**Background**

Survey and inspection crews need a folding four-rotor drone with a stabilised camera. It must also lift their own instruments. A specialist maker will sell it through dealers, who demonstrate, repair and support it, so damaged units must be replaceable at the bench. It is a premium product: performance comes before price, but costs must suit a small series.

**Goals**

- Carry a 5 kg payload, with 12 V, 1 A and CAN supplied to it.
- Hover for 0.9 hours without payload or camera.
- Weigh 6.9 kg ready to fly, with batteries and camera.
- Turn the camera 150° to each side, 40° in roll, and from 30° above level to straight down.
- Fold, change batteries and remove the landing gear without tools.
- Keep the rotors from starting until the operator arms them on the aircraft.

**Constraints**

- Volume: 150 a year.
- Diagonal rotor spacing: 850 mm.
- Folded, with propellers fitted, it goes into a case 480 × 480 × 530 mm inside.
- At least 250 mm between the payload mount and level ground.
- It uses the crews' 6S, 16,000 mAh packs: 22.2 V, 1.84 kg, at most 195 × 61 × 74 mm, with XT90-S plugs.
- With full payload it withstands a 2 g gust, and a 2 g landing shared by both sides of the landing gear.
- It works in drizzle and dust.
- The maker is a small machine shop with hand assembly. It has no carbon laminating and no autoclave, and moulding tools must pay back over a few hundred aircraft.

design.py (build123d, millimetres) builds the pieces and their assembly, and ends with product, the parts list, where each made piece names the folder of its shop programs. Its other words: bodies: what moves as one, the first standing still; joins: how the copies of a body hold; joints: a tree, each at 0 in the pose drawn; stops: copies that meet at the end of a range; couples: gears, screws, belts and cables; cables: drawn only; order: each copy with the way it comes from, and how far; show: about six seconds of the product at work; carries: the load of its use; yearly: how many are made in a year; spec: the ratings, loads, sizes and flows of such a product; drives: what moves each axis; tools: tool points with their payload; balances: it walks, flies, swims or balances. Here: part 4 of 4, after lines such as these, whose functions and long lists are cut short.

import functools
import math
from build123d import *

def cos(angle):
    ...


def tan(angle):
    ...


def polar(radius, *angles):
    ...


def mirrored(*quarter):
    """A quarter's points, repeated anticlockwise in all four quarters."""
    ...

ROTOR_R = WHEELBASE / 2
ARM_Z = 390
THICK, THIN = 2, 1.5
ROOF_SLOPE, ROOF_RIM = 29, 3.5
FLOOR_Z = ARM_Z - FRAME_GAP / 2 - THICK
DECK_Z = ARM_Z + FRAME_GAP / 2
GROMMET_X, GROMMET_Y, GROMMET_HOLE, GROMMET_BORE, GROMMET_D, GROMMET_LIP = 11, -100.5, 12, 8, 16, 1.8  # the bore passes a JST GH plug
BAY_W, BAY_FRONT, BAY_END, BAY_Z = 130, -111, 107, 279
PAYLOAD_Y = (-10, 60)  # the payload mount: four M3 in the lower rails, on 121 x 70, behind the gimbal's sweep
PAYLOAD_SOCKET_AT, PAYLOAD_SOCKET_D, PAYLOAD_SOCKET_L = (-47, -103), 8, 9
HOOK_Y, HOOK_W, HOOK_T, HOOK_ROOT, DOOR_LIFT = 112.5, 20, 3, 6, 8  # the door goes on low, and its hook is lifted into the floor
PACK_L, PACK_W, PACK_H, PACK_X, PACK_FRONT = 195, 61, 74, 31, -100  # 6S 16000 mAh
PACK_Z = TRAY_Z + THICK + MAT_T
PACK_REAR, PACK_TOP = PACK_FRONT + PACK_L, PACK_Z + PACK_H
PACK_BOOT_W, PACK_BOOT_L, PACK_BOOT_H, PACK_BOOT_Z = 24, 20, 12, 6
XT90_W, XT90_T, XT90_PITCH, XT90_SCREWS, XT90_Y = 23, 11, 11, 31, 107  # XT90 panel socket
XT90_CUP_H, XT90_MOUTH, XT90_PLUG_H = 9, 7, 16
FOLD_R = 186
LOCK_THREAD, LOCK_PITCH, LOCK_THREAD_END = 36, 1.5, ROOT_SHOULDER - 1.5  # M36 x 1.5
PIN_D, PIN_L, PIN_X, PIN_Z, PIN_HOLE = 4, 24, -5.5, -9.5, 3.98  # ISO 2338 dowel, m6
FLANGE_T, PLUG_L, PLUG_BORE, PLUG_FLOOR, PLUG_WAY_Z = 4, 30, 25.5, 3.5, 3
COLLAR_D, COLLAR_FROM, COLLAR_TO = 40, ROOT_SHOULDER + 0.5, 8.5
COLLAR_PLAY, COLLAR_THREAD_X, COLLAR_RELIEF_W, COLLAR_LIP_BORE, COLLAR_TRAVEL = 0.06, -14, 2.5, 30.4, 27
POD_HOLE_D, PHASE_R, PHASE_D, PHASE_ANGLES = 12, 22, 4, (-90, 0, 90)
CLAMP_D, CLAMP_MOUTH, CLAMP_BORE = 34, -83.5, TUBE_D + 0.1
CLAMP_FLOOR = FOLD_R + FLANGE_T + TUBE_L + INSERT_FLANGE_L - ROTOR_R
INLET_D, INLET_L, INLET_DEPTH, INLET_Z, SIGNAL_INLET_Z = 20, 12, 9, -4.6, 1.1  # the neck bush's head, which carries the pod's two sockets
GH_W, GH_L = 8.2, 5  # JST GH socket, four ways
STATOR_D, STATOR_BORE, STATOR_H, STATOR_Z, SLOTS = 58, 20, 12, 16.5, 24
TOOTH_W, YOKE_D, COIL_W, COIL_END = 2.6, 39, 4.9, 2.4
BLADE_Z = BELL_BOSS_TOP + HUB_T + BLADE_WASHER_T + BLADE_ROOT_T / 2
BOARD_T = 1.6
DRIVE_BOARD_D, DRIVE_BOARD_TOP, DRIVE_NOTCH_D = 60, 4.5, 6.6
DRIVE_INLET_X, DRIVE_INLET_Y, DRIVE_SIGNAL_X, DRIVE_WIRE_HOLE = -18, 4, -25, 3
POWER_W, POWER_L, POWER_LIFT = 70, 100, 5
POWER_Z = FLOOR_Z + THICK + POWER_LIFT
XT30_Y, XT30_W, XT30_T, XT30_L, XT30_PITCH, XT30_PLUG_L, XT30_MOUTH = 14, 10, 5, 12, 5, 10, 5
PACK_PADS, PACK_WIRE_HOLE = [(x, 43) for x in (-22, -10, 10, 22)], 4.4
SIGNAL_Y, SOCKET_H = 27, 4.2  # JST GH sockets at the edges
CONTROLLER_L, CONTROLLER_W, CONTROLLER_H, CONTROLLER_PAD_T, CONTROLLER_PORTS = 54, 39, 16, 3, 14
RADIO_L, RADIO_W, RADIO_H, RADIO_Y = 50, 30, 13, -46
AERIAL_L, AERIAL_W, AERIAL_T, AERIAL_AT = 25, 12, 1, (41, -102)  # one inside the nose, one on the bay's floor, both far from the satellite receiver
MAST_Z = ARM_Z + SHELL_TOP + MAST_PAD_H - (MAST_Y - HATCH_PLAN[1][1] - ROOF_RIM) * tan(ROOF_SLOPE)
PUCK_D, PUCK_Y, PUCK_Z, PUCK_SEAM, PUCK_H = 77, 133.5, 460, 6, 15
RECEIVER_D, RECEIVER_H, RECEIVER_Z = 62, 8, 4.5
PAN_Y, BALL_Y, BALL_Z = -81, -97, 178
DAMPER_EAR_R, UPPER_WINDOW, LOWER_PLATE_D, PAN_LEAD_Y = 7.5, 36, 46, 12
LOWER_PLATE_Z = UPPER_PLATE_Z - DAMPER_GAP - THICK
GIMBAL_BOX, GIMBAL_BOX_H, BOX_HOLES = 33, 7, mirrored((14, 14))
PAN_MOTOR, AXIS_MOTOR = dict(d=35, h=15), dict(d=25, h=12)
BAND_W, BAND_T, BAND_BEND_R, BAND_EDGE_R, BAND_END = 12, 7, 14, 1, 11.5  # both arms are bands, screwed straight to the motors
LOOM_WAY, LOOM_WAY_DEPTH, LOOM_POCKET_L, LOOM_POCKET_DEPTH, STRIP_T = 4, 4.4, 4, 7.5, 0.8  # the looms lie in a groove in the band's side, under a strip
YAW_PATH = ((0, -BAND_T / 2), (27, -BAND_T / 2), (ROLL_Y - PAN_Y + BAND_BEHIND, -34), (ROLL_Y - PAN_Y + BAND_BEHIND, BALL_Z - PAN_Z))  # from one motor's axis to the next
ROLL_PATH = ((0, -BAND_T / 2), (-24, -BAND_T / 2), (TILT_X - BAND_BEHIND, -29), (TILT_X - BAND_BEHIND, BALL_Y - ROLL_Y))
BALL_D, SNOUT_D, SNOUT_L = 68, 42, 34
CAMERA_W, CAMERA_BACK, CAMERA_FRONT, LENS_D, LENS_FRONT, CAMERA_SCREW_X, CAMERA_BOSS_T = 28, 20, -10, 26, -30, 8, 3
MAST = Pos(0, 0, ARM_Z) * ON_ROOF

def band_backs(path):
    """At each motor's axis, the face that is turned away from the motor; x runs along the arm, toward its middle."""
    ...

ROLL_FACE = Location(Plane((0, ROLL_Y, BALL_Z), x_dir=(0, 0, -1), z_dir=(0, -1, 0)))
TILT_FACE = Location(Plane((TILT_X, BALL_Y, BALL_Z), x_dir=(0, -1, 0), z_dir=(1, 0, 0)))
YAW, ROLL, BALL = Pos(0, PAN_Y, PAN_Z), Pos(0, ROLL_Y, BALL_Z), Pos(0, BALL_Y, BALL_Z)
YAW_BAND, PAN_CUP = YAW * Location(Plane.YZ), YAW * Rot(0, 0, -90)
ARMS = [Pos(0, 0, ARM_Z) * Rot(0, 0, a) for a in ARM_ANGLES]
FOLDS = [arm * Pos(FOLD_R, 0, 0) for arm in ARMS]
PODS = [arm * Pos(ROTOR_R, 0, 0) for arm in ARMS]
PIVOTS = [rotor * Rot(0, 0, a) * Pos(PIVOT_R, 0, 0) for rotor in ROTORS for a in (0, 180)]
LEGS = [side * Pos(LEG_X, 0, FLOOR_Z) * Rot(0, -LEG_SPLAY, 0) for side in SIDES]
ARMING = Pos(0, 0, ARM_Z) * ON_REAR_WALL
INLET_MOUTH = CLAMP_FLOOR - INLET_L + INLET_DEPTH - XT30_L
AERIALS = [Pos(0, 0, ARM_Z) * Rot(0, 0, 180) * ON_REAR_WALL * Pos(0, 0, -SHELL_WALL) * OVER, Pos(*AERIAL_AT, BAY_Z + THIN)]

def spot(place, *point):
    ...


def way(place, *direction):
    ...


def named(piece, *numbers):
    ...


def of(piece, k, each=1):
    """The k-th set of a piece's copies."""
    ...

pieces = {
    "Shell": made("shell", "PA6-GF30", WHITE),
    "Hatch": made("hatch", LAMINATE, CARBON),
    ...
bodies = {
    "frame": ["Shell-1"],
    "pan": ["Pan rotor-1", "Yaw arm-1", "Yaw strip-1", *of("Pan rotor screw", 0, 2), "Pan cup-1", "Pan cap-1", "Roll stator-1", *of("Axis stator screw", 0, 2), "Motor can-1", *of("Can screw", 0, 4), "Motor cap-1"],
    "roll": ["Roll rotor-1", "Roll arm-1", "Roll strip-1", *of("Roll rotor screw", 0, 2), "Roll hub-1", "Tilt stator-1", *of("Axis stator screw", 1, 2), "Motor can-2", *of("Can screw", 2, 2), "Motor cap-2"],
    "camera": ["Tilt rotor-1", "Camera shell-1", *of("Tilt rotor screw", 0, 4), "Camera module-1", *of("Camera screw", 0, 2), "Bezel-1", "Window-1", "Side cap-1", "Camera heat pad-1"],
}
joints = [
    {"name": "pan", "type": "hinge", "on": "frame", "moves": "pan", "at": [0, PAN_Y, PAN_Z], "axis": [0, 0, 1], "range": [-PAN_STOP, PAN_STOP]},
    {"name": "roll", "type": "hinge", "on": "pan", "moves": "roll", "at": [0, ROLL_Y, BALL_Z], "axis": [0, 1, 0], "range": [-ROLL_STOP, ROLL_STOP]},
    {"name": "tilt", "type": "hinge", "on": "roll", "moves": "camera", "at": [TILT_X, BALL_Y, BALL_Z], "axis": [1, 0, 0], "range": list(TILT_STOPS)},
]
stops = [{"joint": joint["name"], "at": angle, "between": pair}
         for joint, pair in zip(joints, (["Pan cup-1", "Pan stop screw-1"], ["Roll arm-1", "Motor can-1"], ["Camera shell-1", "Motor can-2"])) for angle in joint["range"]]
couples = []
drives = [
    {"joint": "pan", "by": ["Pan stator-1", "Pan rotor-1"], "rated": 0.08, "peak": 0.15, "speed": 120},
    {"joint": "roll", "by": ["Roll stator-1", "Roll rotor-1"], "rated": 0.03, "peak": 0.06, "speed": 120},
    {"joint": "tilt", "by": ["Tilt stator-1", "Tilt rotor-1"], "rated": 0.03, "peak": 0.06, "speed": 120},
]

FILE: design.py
joins = [
    *[[insert, "Shell-1", "press"] for insert in of("Frame insert", 0, 8) + of("Hatch insert", 0, 8)],  # knurled, and melted in
    *[[nut, "Deck-1", "press"] for nut in of("Radio nut", 0, 4)],
    *[[a, b, "glue"] for a, b in (  # pads, aerials and gasket are self-adhesive; the gimbal's caps and strips and the antenna's lid sit in silicone, and prise off
        ("Hatch gasket-1", "Shell-1"), ("Antenna dish-1", "Mast-1"), ("Satellite receiver-1", "Antenna dish-1"), ("Antenna lid-1", "Antenna dish-1"),
        ("Controller pad-1", "Deck-1"), ("Flight controller-1", "Controller pad-1"), ("Pack mat-1", "Tray-1"), ("Stop pad-1", "Bay front-1"), ("Stop pad-2", "Bay front-1"), ("Stop pad-3", "Door-1"),
        ("Top pad-1", "Floor-1"), ("Top pad-2", "Floor-1"), ("Link aerial-1", "Shell-1"), ("Link aerial-2", "Bay floor-1"),
        ("Pan cap-1", "Pan cup-1"), ("Motor cap-1", "Motor can-1"), ("Motor cap-2", "Motor can-2"), ("Yaw strip-1", "Yaw arm-1"), ("Roll strip-1", "Roll arm-1"), ("Roll hub-1", "Roll arm-1"),
        ("Bezel-1", "Camera shell-1"), ("Window-1", "Bezel-1"), ("Side cap-1", "Camera shell-1"), ("Camera heat pad-1", "Side cap-1"))],
    ["Floor grommet-1", "Floor-1", "snap"], ["Floor grommet-2", "Floor-1", "snap"], ["Bay grommet-1", "Bay floor-1", "snap"],
    ["Pack strap-1", "Tray-1", "tie"], ["Pack strap-1", "Floor-1", "tie"],
    *[[damper, plate, "snap"] for damper in of("Damper", 0, 4) for plate in ("Upper damper plate-1", "Lower damper plate-1")],
]
for k, n in enumerate((1, 2)):
    joins += [[f"Head plug-{n}", f"Leg tube-{n}", "glue"], [f"Foot plug-{n}", f"Leg tube-{n}", "glue"], [f"Pack plug-{n}", f"Pack socket-{n}", "press"],  # plugs hold by their sprung contacts
              [f"Battery pack-{n}", "Pack mat-1", "rests"], [f"Leg dowel-{n}", f"Leg socket-{n}", "press"],
              *[[tube, f"Skid core-{n}", "glue"] for tube in of("Skid", k, 2)], *[[cap, tube, "press"] for cap, tube in zip(of("Skid cap", k, 2), of("Skid", k, 2))]]

BLADES = [of("Blade CW", 0, 2), of("Blade CCW", 0, 2), of("Blade CW", 1, 2), of("Blade CCW", 1, 2)]
SPIN = (-1, 1, -1, 1)
COLLAR_END = ROTOR_R + CLAMP_MOUTH - FOLD_R - COLLAR_TO  # undone, the collar stays on the tube, and can slide as far as the pod
BLADE_FOLD = {1: (-126, 143), -1: (-128, 132)}  # to where a blade of that hand meets the hub
for k, n in enumerate((1, 2, 3, 4)):
    fold, pod = FOLDS[k], PODS[k]
    bodies[f"arm {n}"] = [c for piece, each in {
        "Arm plug": 1, "Fold washer": 2, "Cable bush": 1, "Arm tube": 1, "Tube insert": 1, "Pod housing": 1, "Neck bush": 1, "Pod inlet": 1, "Signal inlet": 1, "Pinch screw": 2, "Clocking screw": 1,
        "Stator mount": 1, "Mount screw": 4, "Bearing outer ring": 2, "Bearing spring": 1, "Stator": 1, "Stator windings": 1, "Drive board": 1, "Power transistor": 6, "Heat pad": 3, "Drive board screw": 4,
        "Pod cover": 1, "Cover seal": 1, "Cover washer": 4, "Cover screw": 4}.items() for c in of(piece, k, each)] + [f"Lead plug-{n + 4}"]
    bodies[f"collar {n}"] = [f"Lock collar-{n}", f"Collar O-ring-{n}"]
    bodies[f"rotor {n}"] = [c for piece, each in {
        "Bell": 1, "Magnet ring": 1, "Rotor shaft": 1, "Bearing inner ring": 2, "Bearing spacer": 1, "Shaft cap": 1, "Shaft screw": 1, "Lower hub plate": 1, "Hub screw": 2, "Blade pin": 2, "Blade washer": 4,
        "Blade spring": 2, "Upper hub plate": 1, "Blade screw": 3}.items() for c in of(piece, k, each)]
    unlocked = COLLAR_TRAVEL / LOCK_PITCH * 360  # the collar leaves its thread after five turns, and slides the rest of the way along the tube
    joints += [
        {"name": f"fold {n}", "type": "hinge", "on": "frame", "moves": f"arm {n}", "at": spot(fold, PIN_X, 0, PIN_Z), "axis": way(fold, 0, 1, 0), "range": [0, 90],
         "after": {f"collar {n}.turn": unlocked}, "holds_by": [f"Lock collar-{n}", f"Arm root-{n}"]},
        {"name": f"collar {n}", "type": "turn-slide", "on": f"arm {n}", "moves": f"collar {n}", "at": spot(fold, 0, 0, 0), "axis": way(fold, 1, 0, 0),
         "range": {"slide": [0, COLLAR_END], "turn": [0, COLLAR_END / LOCK_PITCH * 360]}},
        {"name": f"rotor {n}", "type": "hinge", "on": f"arm {n}", "moves": f"rotor {n}", "at": spot(pod, 0, 0, STATOR_Z), "axis": [0, 0, 1]},
    ]
    stops += [{"joint": f"fold {n}", "at": angle, "between": [f"Arm plug-{n}", f"Arm root-{n}"]} for angle in (0, 90)]
    couples.append({"follows": f"collar {n}.slide", "drive": f"collar {n}.turn", "ratio": LOCK_PITCH / 360, "between": [f"Lock collar-{n}", f"Arm root-{n}"]})
    stops += [{"joint": f"collar {n}.slide", "at": place, "between": [f"Lock collar-{n}", f"{piece}-{n}"]} for place, piece in ((0, "Arm plug"), (COLLAR_END, "Pod housing"))]
    drives.append({"joint": f"rotor {n}", "by": [f"Stator-{n}", f"Magnet ring-{n}"], "rated": 0.9, "peak": 1.5, "speed": 5500 * 6})  # 51 N of thrust at 5500 rpm; a hover with 5 kg takes about 0.8 N m
    for j, blade in enumerate(BLADES[k]):
        name = f"blade {n}{'ab'[j]}"
        bodies[name] = [blade]
        joints.append({"name": name, "type": "hinge", "on": f"rotor {n}", "moves": name, "at": spot(PIVOTS[2 * k + j], 0, 0, BLADE_Z), "axis": [0, 0, 1], "range": list(BLADE_FOLD[SPIN[k]]),
                       "holds_by": [f"Blade spring-{2 * k + j + 1}", blade]})  # 0.06 N m of friction, against 0.02 of the blade's own weight
    joins += [
        [f"Arm root-{n}", "Shell-1", "glue"], [f"Hinge pin-{n}", f"Arm root-{n}", "press"], [f"Arm plug-{n}", f"Arm tube-{n}", "glue"], [f"Pod housing-{n}", f"Arm tube-{n}", "clamp"],
        [f"Tube insert-{n}", f"Arm tube-{n}", "glue"], [f"Stator-{n}", f"Stator mount-{n}", "glue"], [f"Magnet ring-{n}", f"Bell-{n}", "glue"], [f"Rotor shaft-{n}", f"Bell-{n}", "press"],
        [f"Cable bush-{n}", f"Arm plug-{n}", "glue"], [f"Neck bush-{n}", f"Pod housing-{n}", "glue"], [f"Lead socket-{n}", "Power board-1", "solder"], [f"Lead plug-{n}", f"Lead socket-{n}", "press"],
        [f"Pod inlet-{n}", f"Neck bush-{n}", "glue"], [f"Signal inlet-{n}", f"Neck bush-{n}", "glue"], [f"Lead plug-{n + 4}", f"Pod inlet-{n}", "press"],
        *[[washer, f"Arm plug-{n}", "glue"] for washer in of("Fold washer", k, 2)],
        [f"Bearing outer ring-{2 * n}", f"Stator mount-{n}", "press"], *[[ring, f"Rotor shaft-{n}", "press"] for ring in of("Bearing inner ring", k, 2)],
        *[[fet, f"Drive board-{n}", "solder"] for fet in of("Power transistor", k, 6)], *[[pad, f"Pod housing-{n}", "glue"] for pad in of("Heat pad", k, 3)],
        *[[pin, f"Lower hub plate-{n}", "press"] for pin in of("Blade pin", k, 2)],
    ]

# Order of assembly
TOP, BOTTOM, FRONT, REAR, PORT, STARBOARD = [0, 0, 1], [0, 0, -1], [0, -1, 0], [0, 1, 0], [1, 0, 0], [-1, 0, 0]


def put(what, side=None, travel=20):
    step = {"put": [what] if isinstance(what, str) else what}
    return step | {"from": side, "travel": travel} if side else step


def built(name, steps, side, travel):
    """A group that is built aside, and then put in."""
    return [{"group": name, "steps": steps}, put(f"@{name}", side, travel)]


def pod_steps(k):
    """The upper bearing is pressed in by its outer ring; the shaft is pressed through while an anvil backs the inner rings and their spacer."""
    n, inward = k + 1, way(ARMS[k], -1, 0, 0)
    lower, upper = zip(of("Bearing outer ring", k, 2), of("Bearing inner ring", k, 2))
    return [
        put(f"Pod housing-{n}"), *built(f"inlet {n}", [put(f"Neck bush-{n}"), put([f"Pod inlet-{n}", f"Signal inlet-{n}"], inward)], inward, 55),
        *built(f"motor {n}", [
            put(f"Stator mount-{n}"), put(list(upper), BOTTOM, 25), put(f"Bearing spacer-{n}", BOTTOM), put(list(lower), BOTTOM), put([f"Stator-{n}", f"Stator windings-{n}"], TOP),
            *built(f"bell {n}", [put(f"Bell-{n}"), put(f"Magnet ring-{n}", BOTTOM, 25), put(f"Rotor shaft-{n}", BOTTOM, 45)], TOP, 30),
            put(f"Shaft cap-{n}", BOTTOM), put(f"Shaft screw-{n}", BOTTOM), put(f"Bearing spring-{n}", BOTTOM)], TOP, 20),
        put(of("Mount screw", k, 4), BOTTOM, 40), put(of("Heat pad", k, 3), BOTTOM, 40),
        *built(f"drive {n}", [put(f"Drive board-{n}"), put(of("Power transistor", k, 6), TOP, 5)], BOTTOM, 40), put(of("Drive board screw", k, 4), BOTTOM, 40),
        *built(f"cover {n}", [put(f"Pod cover-{n}"), put(f"Cover seal-{n}", TOP, 5)], BOTTOM, 20), put(of("Cover washer", k, 4), BOTTOM), put(of("Cover screw", k, 4), BOTTOM),
        put(f"Lead plug-{n + 4}", inward, 25),
    ]


def arm_steps(k):
    """The harness is made up with its plugs, and drawn through the tube and the fold before the pod goes on."""
    n, out, across = k + 1, way(ARMS[k], 1, 0, 0), way(ARMS[k], 0, 1, 0)
    washers = of("Fold washer", k, 2)
    return [
        *built(f"tube {n}", [put(f"Arm plug-{n}"), put(washers[0], way(ARMS[k], 0, -1, 0)), put(washers[1], across), put(f"Cable bush-{n}", out, 40), put(f"Arm tube-{n}", out, 40), put(f"Tube insert-{n}", out, 30)], out, 20),
        put(f"Hinge pin-{n}", across, 35), *built(f"lock {n}", [put(f"Lock collar-{n}"), put(f"Collar O-ring-{n}", out, 10)], out, 215),
        *built(f"pod {n}", pod_steps(k), out, 35), put(f"Clocking screw-{n}", across), put(of("Pinch screw", k, 2), across, 25),
    ]


def propeller_steps(k):
    """Each propeller is built with a pair of blades matched to 0.02 g, and is balanced whole before it goes on."""
    n, washers, tops = k + 1, of("Blade washer", k, 4), of("Blade screw", k, 3)
    return [*built(f"propeller {n}", [
        put(f"Lower hub plate-{n}"), put(of("Blade pin", k, 2), BOTTOM), put(of("Hub screw", k, 2), TOP), put(washers[0::2], TOP), put(BLADES[k], TOP), put(washers[1::2], TOP),
        put(of("Blade spring", k, 2), TOP), put(f"Upper hub plate-{n}", TOP), put(tops[0::2], TOP)], TOP, 20), put(tops[1], TOP)]


def leg_steps(k):
    n, down = k + 1, way(LEGS[k], 0, 0, -1)
    tubes, caps = (of(piece, k, 2)[::1 - 2 * k] for piece in ("Skid", "Skid cap"))
    return [*built(f"leg {n}", [
        put(f"Leg tube-{n}"), put(f"Head plug-{n}", way(LEGS[k], 0, 0, 1), 30), put(f"Foot plug-{n}", down, 30), put(f"Skid core-{n}", down), put(f"Skid screw-{n}", down, 30),
        put(tubes[0], FRONT, 35), put(tubes[1], REAR, 35), put(caps[0], FRONT, 25), put(caps[1], REAR, 25)], down, 55), put(f"Leg release screw-{n}", REAR)]


MAST_UP, MAST_DOWN = way(MAST, 0, 0, 1), way(MAST, 0, 0, -1)
bay_steps = [
    put("Bay floor-1"), *[step for n in (1, 2) for step in built(f"rail {n}", [put(f"Rail-{n}"), put(f"Wire insert-{n}", BOTTOM, 10)], TOP, 20)], put(of("Lower rail screw", 0, 6), BOTTOM),
    put("Bay grommet-1", TOP), put("Payload socket-1", BOTTOM), put("Payload socket nut-1", TOP), put("Link aerial-2", TOP),
    put(of("Gimbal post", 0, 4), BOTTOM), put(of("Gimbal post screw", 0, 4), TOP), put("Tray-1", TOP), put(of("Panel screw", 5, 4), TOP), put("Pack mat-1", TOP),
    put("Bay side-1", PORT), put("Bay side-2", STARBOARD), put(named("Rail", 3, 4), TOP), put(of("Panel screw", 0, 8), PORT), put(of("Panel screw", 1, 8), STARBOARD),
    *built("front", [put("Bay front-1"), put(named("Stop pad", 1, 2), REAR)], FRONT, 20), put(of("Panel screw", 4, 4), FRONT),
]
floor_steps = [
    put("Floor-1"), put(of("Floor grommet", 0, 2), TOP), put(of("Top pad", 0, 2), BOTTOM), put(of("Deck post", 0, 4), TOP), put(of("Post screw", 0, 4), BOTTOM),
    put(of("Power board screw", 0, 4), BOTTOM), put(of("Board spacer", 0, 4), TOP),
    *built("power", [put("Power board-1"), put(of("Lead socket", 0, 4), TOP)], TOP, 40), put(of("Power board nut", 0, 4), TOP, 35),
    put(of("Pack socket", 0, 2), TOP), put(of("Socket screw", 0, 4), BOTTOM),
    *[step for n in (1, 2) for step in built(f"socket {n}", [put(f"Leg socket-{n}"), put(f"Leg dowel-{n}", REAR, 30)], BOTTOM, 20)],
    put(of("Backing plate", 0, 2), TOP), put(of("Leg socket screw", 0, 8), TOP),
    *built("bay", bay_steps, BOTTOM, 110), put(of("Upper rail screw", 0, 6), TOP),
]
camera_steps = [
    put("Camera shell-1"), put(["Tilt stator-1", "Tilt rotor-1"], STARBOARD), put(of("Tilt rotor screw", 0, 4), PORT, 70), put("Camera module-1", FRONT, 55),
    put(of("Camera screw", 0, 2), REAR), put("Bezel-1", FRONT), put("Window-1", FRONT),
    *built("side cap", [put("Side cap-1"), put("Camera heat pad-1", STARBOARD)], PORT, 25),
]
gimbal_steps = [
    put("Lower damper plate-1"), put(["Pan stator-1", "Pan rotor-1"], BOTTOM), put(of("Pan stator screw", 0, 4), TOP), put("Gimbal controller-1", TOP), put([*of("Controller screw", 0, 2), "Pan stop screw-1"], BOTTOM),
    *built("yaw arm", [put("Yaw arm-1"), put("Yaw strip-1", STARBOARD), put("Pan cup-1", TOP), put("Motor can-1", FRONT)], BOTTOM, 20), put([*of("Pan rotor screw", 0, 2), *of("Can screw", 0, 2)], BOTTOM), put("Pan cap-1", BOTTOM),
    *built("roll arm", [put("Roll arm-1"), put("Roll strip-1", BOTTOM), put(["Roll stator-1", "Roll rotor-1"], REAR), put(of("Roll rotor screw", 0, 2), FRONT), put("Roll hub-1", FRONT), put("Motor can-2", PORT)], FRONT, 20),
    put([*of("Axis stator screw", 0, 2), *of("Can screw", 1, 2)], REAR), put("Motor cap-1", REAR),
    *built("camera", camera_steps, PORT, 70), put([*of("Axis stator screw", 1, 2), *of("Can screw", 2, 2)], STARBOARD), put("Motor cap-2", STARBOARD),
]
order = [
    put("Shell-1"), put(of("Frame insert", 0, 8), BOTTOM, 50), put(of("Hatch insert", 0, 8), TOP),
    *built("antenna", [put("Mast-1"), put("Antenna dish-1", MAST_UP), put("Satellite receiver-1", TOP), put("Antenna lid-1", TOP)], MAST_UP, 20), put("Mast nut-1", MAST_DOWN, 70),
    put("Arming button-1", way(ARMING, 0, 0, 1), 30), put("Arming button nut-1", way(ARMING, 0, 0, -1), 30), put("Link aerial-1", REAR),
    *built("deck", [put("Deck-1"), put(of("Radio nut", 0, 4), BOTTOM)], BOTTOM, 65),
    *[put(f"Arm root-{k + 1}", way(arm, 1, 0, 0), 80) for k, arm in enumerate(ARMS)], put(of("Root sleeve", 0, 8), BOTTOM, 40),
    *built("floor", floor_steps, BOTTOM, 45), put(of("Frame bolt", 0, 8), BOTTOM, 45), put(of("Post screw", 1, 4), TOP, 35),
    *[step for k in range(2) for step in leg_steps(k)], *[step for k in range(4) for step in arm_steps(k)],
    *[{"put": named("Lead plug", *pair), "path": [[s * 8, 0, 0], [0, 0, 60]]} for pair, s in (((1, 4), 1), ((2, 3), -1))],
    put("Controller pad-1", TOP, 30), put("Flight controller-1", TOP, 30), put("Radio-1", TOP, 30), put(of("Radio screw", 0, 4), TOP, 30),
    put("Hatch gasket-1", TOP, 10), put("Hatch-1", TOP, 10), put(of("Hatch screw", 0, 8), TOP),
    put("Upper damper plate-1", BOTTOM), put(of("Gimbal post screw", 1, 4), BOTTOM), put(of("Damper", 0, 4), BOTTOM), *built("gimbal", gimbal_steps, BOTTOM, 20),
    *[step for k in range(4) for step in propeller_steps(k)],
    put(of("Battery pack", 0, 2), REAR, 220), {"put": ["Pack strap-1"], "in_place": "threaded"}, {"put": of("Pack plug", 0, 2), "path": [[0, 0, -8], [0, 40, 0]]},
    {"group": "door", "steps": [put("Door-1"), put("Stop pad-3", FRONT), put(of("Door screw", 0, 2), BOTTOM), put(of("Door screw ring", 0, 2), TOP, 10)]},
    {"put": ["@door"], "path": [[0, 0, -DOOR_LIFT], [0, 40, 0]]},
]


def cable(d, finish, *runs, beside=(0, 0, 0)):
    """Each run is a body, a place and corners in that place; the corners are rounded. A cable of a bundle keeps beside that line."""
    corners = [(body, (place * Pos(*point)).position) for body, place, *points in runs for point in points]
    ways, side = [(b - a).normalized() for (_, a), (_, b) in zip(corners, corners[1:])], Vector(*beside)
    for k, (before, after) in enumerate(zip([ways[0], *ways], [*ways, ways[-1]])):
        side -= before * (side.dot(before + after) / before.dot(before + after))
        corners[k] = (corners[k][0], corners[k][1] + side)
    lines = [b - a for (_, a), (_, b) in zip(corners, corners[1:])]
    leads = [0, *[BEND * d * tan(before.get_angle(after) / 2) + 0.1 for before, after in zip(lines, lines[1:])], 0]
    shares = [min(1, 0.98 * line.length / (a + b or 1)) for line, a, b in zip(lines, leads, leads[1:])]
    stations = [(*corners[0], lines[0])]
    for k, ((body, point), before, after) in enumerate(zip(corners[1:], lines, lines[1:])):
        lead = leads[k + 1] * min(shares[k:k + 2])
        stations += [(body, point - before.normalized() * lead, before), (body, point + after.normalized() * lead, after)]
    stations.append((*corners[-1], lines[-1]))
    return {"d": d, "finish": finish, "through": [[body, [round(v, 2) for v in point], [round(v, 4) for v in line.normalized()]] for body, point, line in stations]}


def coil(start):
    """Two loose turns in the arm's tube, which pay out the 22 mm that a lead needs when the arm folds."""
    return [(30 + 12.5 * k, *polar(9.5, start + 90 * k)[0]) for k in range(9)]


# Supply: the two 6S packs in series give 44.4 V, and 90 A at full thrust, through XT90 plugs and 10 AWG leads to the power board, where a 100 A fuse links them. Pulling a pack's plug isolates the aircraft.
# Each pack's leads cross to the socket on the other side, which gives them the slack to be plugged. In the shell each pair lies close, to spare the compass.
# 44.4 V rail, 22.5 A peak to each pod: a harness of two 14 AWG leads with an XT30 plug at each end, minus on pin 1. Leads potted in the neck bush go on to the drive board, whose three half bridges feed the motor
# by three phase leads. The board reads the rotor's angle from the phases; there is no brake. The potting, and the silicone that beds the mast on the roof, are not drawn
# 12 V rail, 2.5 A, from the power board's converter: radio (0.5 A), with a coaxial lead to each link aerial; payload socket (1 A), behind a very fast 1.5 A fuse of its own; gimbal controller and camera (1 A).
# The gimbal controller reaches each of its motors by a loom of six cores (three phases; the encoder's supply, return and signal), and the camera by one of eight (supply, return, and micro-coaxial cores for video and gyro).
# Each loom has a 0.8 mm pitch plug at each end, which passes the hollow shafts.
# 5 V rail, 1 A, from the power board's second converter: flight controller (0.5 A), which reads the current, the rail's voltage and that between the packs, and feeds the satellite receiver (0.1 A) up the mast.
# Each arm's signal cable, with a JST GH plug at each end, carries CAN at 500 kbit/s and the enable line. The arming button breaks that line, which shuts off all twelve gate drivers; so does the loss of CAN commands.
# No cable is shown.
BEND, PACK_LEAD, ARM_LEAD, SIGNAL, DATA, LOOM, COAX = 3.2, 5, 3.5, 3, 2.2, 1.5, 1.4  # bend radius in diameters; diameters
RED, DARK, GREY, HERE = "red rubber", "black rubber", "grey rubber", Pos(0, 0, 0)
BOARD_TOP = POWER_Z + BOARD_T
PLUG_Z, SOCKET_Z, PORT_Z = BOARD_TOP + XT30_T / 2, BOARD_TOP + SOCKET_H / 2, DECK_Z + THICK + CONTROLLER_PAD_T + CONTROLLER_H / 2
RADIO_Z, BOARD_UNDER, PORT_X = DECK_Z + THICK + 5, DRIVE_BOARD_TOP - BOARD_T, CONTROLLER_W / 2 - 1
cables = []
for (pad_x, pad_y), side, pole in zip(PACK_PADS, (-1, -1, 1, 1), (-1, 1, -1, 1)):
    x, finish, close = side * PACK_X + pole * XT90_PITCH / 2, RED if pole > 0 else DARK, pole * (PACK_LEAD + 0.4) / 2
    boot, plug = PACK_Z + PACK_BOOT_Z + PACK_BOOT_H, FLOOR_Z + THICK - XT90_MOUTH - 1 - XT90_PLUG_H
    start, lane, level = x - 2 * side * PACK_X, XT90_Y + side * 3.5, (boot + plug) / 2 - side * close
    cables += [cable(PACK_LEAD, finish, ("frame", HERE, (start, XT90_Y, boot), (start, lane, level), (x, lane, level), (x, XT90_Y, plug))),
               cable(PACK_LEAD, finish, ("frame", HERE, (x, XT90_Y, FLOOR_Z + THICK + XT90_CUP_H), (side * PACK_X + close, XT90_Y, DECK_Z - 3.5), (side * 18 + close, pad_y, DECK_Z - 3.5), (pad_x, pad_y, BOARD_TOP)))]
for k, (sx, sy) in enumerate(mirrored((1, 1))):
    arm, hand = f"arm {k + 1}", sx * sy
    for pole, turn, lane in ((1, 58, 6), (-1, 63, 10)):
        y, pair, pin = sy * (XT30_Y + pole * XT30_PITCH / 2), hand * pole * 1.8, hand * pole * XT30_PITCH / 2
        finish = RED if pair < 0 else DARK
        cables += [cable(ARM_LEAD, finish, ("frame", HERE, (sx * (POWER_W / 2 + XT30_PLUG_L), y, PLUG_Z), (sx * turn, y, PLUG_Z), (sx * turn, sy * (turn - lane / cos(45)), ARM_Z - 2)),
                         ("frame", FOLDS[k], (-62, -hand * lane, -2), (-30, pair, PLUG_WAY_Z - 1.5)), (arm, FOLDS[k], (12, pair, PLUG_WAY_Z - 1.5), *coil(270 + math.copysign(60, pair))),
                         (arm, PODS[k], (INLET_MOUTH - XT30_PLUG_L - 8, pin, INLET_Z), (INLET_MOUTH - XT30_PLUG_L, pin, INLET_Z))),
                   cable(ARM_LEAD, finish, (arm, PODS[k], (INLET_MOUTH + XT30_L, pin, INLET_Z), (DRIVE_INLET_X - 6, pin, INLET_Z), (DRIVE_INLET_X, hand * pole * DRIVE_INLET_Y, BOARD_UNDER)))]
    cables += [cable(SIGNAL, GREY, ("frame", HERE, (sx * POWER_W / 2, sy * SIGNAL_Y, SOCKET_Z), (sx * 48, sy * SIGNAL_Y, SOCKET_Z), (sx * 48, sy * 58, ARM_Z + 2)),
                     ("frame", FOLDS[k], (-62, hand * 7, 2), (-30, 0, PLUG_WAY_Z + 2)), (arm, FOLDS[k], (12, 0, PLUG_WAY_Z + 2), *coil(90)),
                     (arm, PODS[k], (INLET_MOUTH - XT30_PLUG_L, 0, SIGNAL_INLET_Z), (CLAMP_FLOOR - INLET_L, 0, SIGNAL_INLET_Z))),
               cable(SIGNAL, GREY, (arm, PODS[k], (CLAMP_FLOOR - INLET_L + GH_L, 0, SIGNAL_INLET_Z), (CLAMP_FLOOR - 1, 0, 0), (DRIVE_SIGNAL_X - 3, 0, 0)))]
    cables += [cable(ARM_LEAD, RED, (arm, PODS[k], (x, y, DRIVE_BOARD_TOP), (x, y, STATOR_Z - COIL_END - 0.4))) for x, y in polar(PHASE_R, *PHASE_ANGLES)]
RADIO_FRONT, RECEIVER_END, BOX_TOP = RADIO_Y - RADIO_W / 2, (PUCK_Z + RECEIVER_Z - MAST_Z) / cos(ROOF_SLOPE), LOWER_PLATE_Z + THICK + GIMBAL_BOX_H
DROP_Y, COAX_X, COAX_Y = GROMMET_Y - 2, GROMMET_X + 3, GROMMET_Y - 0.7  # in front of the packs
DOWN_THE_BAY = ((GROMMET_X, DROP_Y, BAY_Z + 4), (GROMMET_X, PAN_Y - 12, BOX_TOP))
cables += [
    cable(SIGNAL, GREY, ("frame", HERE, (POWER_W / 2, 0, SOCKET_Z), (47, 0, SOCKET_Z), (47, 0, PORT_Z), (PORT_X, 0, PORT_Z))),
    cable(DATA, GREY, ("frame", HERE, (0, -POWER_L / 2, SOCKET_Z), (0, -76, SOCKET_Z), (0, -76, RADIO_Z), (0, RADIO_FRONT, RADIO_Z))),
    cable(DATA, GREY, ("frame", HERE, (RADIO_L / 2, RADIO_Y, RADIO_Z), (35, RADIO_Y, RADIO_Z), (35, -CONTROLLER_PORTS, PORT_Z), (PORT_X, -CONTROLLER_PORTS, PORT_Z))),
    cable(2.6, DARK, ("frame", HERE, (-PORT_X, CONTROLLER_PORTS, PORT_Z), (-30, CONTROLLER_PORTS, PORT_Z), (-30, 45, PORT_Z), (0, 75, RADIO_Z)), ("frame", MAST, (0, 0, -21), (0, 0, RECEIVER_END))),
    cable(COAX, DARK, ("frame", HERE, (-COAX_X, RADIO_FRONT, RADIO_Z), (-COAX_X, -90, RADIO_Z)), ("frame", AERIALS[0], (0, 0, 10), (0, 0, AERIAL_T))),
    cable(COAX, DARK, ("frame", HERE, (COAX_X, RADIO_FRONT, RADIO_Z), (COAX_X, COAX_Y, RADIO_Z), (COAX_X, COAX_Y, PACK_Z - 3), (AERIAL_AT[0] - 12, COAX_Y, PACK_Z - 3), (AERIAL_AT[0] - 6, COAX_Y, BAY_Z + THIN + AERIAL_T))),
    *[cable(1.3, RED, ("frame", ARMING, (s * 2.5, 0, -23), (s * 2.5, 0, -30)), ("frame", HERE, (s * 0.7, POWER_L / 2 + 10, SOCKET_Z), (s * 0.7, POWER_L / 2, SOCKET_Z))) for s in (1, -1)],
    cable(DATA, DARK, ("frame", Pos(0.5, 0, 0), (GROMMET_X, -POWER_L / 2, SOCKET_Z), (GROMMET_X, DROP_Y, SOCKET_Z + 1), *DOWN_THE_BAY)),
    cable(DATA, DARK, ("frame", Pos(-1.8, 0, 0), (GROMMET_X, RADIO_FRONT, RADIO_Z), (GROMMET_X, DROP_Y, RADIO_Z), *DOWN_THE_BAY)),
    cable(DATA, DARK, ("frame", HERE, (-GROMMET_X, -POWER_L / 2, SOCKET_Z), (-GROMMET_X, DROP_Y, SOCKET_Z + 1), (-GROMMET_X, DROP_Y, PACK_TOP - 10), (*PAYLOAD_SOCKET_AT, PACK_TOP - 35), (*PAYLOAD_SOCKET_AT, BAY_Z + PAYLOAD_SOCKET_L))),
    cable(LOOM, DARK, ("frame", Pos(0, PAN_Y, LOWER_PLATE_Z), (0, PAN_LEAD_Y, THICK), (0, PAN_LEAD_Y, 0))),
]


def in_groove(path):
    """From one motor's axis to the next."""
    (first, *bends, last), lane = path, (STRIP_T + LOOM_WAY_DEPTH - BAND_W) / 2
    turns = [Vector(*end, lane) + back.x_dir * (LOOM_POCKET_L + 2) for end, back in zip((first, last), band_backs(path))]
    return [(*first, 0), tuple(turns[0]), *[(*bend, lane) for bend in bends], tuple(turns[1]), (*last, 0)]


TO_ROLL = (("frame", Pos(0, PAN_Y, LOWER_PLATE_Z), (0, 0, THICK)), ("pan", YAW_BAND, *in_groove(YAW_PATH)))
TO_TILT = (*TO_ROLL, ("roll", ROLL, *in_groove(ROLL_PATH)))
STATOR_END = (0, 0, 2 - AXIS_MOTOR["h"])
for turn, finish, runs in ((0, RED, (*TO_ROLL, ("pan", ROLL_FACE, STATOR_END))), (120, GREY, (*TO_TILT, ("roll", TILT_FACE, STATOR_END))), (240, DARK, (*TO_TILT, ("camera", BALL, (-CAMERA_W / 2, 0, 0))))):
    cables.append(cable(LOOM, finish, *runs, beside=(*polar(0.6 * LOOM, turn)[0], 0)))


def spinning(turns):
    return {f"rotor {k + 1}": 360 * turns * hand for k, hand in enumerate(SPIN)}


product = {
    "name": "Folding industrial quadcopter with gimbal camera",
    "yearly": 150,
    "balances": True,
    "pieces": pieces,
    "bodies": bodies,
    "joins": joins,
    "joints": joints,
    "stops": stops,
    "couples": couples,
    "drives": drives,
    "tools": [{"on": "Bay floor-1", "at": [0, sum(PAYLOAD_Y) / 2, BAY_Z], "payload_kg": 5}, {"on": "Window-1", "at": [0, BALL_Y - SNOUT_L, BALL_Z], "payload_kg": 0}],
    "carries": [{"on": ["Rail-1", "Rail-2"], "newtons": 98}],  # 5 kg at 2 g
    "cables": cables,
    "order": order,
    "show": [
        {"move": spinning(2), "seconds": 1.2, "steady": True},
        {"move": spinning(5) | {"pan": 90, "tilt": 45}, "seconds": 1.5, "steady": True},
        {"move": spinning(8) | {"pan": -90, "roll": 25, "tilt": 90}, "seconds": 1.5, "steady": True},
        {"move": spinning(11) | {"pan": 0, "roll": -25, "tilt": -20}, "seconds": 1.5, "steady": True},
        {"move": spinning(12) | {"roll": 0, "tilt": 0}, "seconds": 0.8},
    ],
    "spec": {
        "grams": 6900,
        "volts": 44.4,
        "run_hours": 0.9,
        "loads": [{"on": "Pod housing-1", "newtons": 63, "way": [0, 0, 1]}],  # a rotor's share of 12.9 kg in a gust of 2 g
    },
}
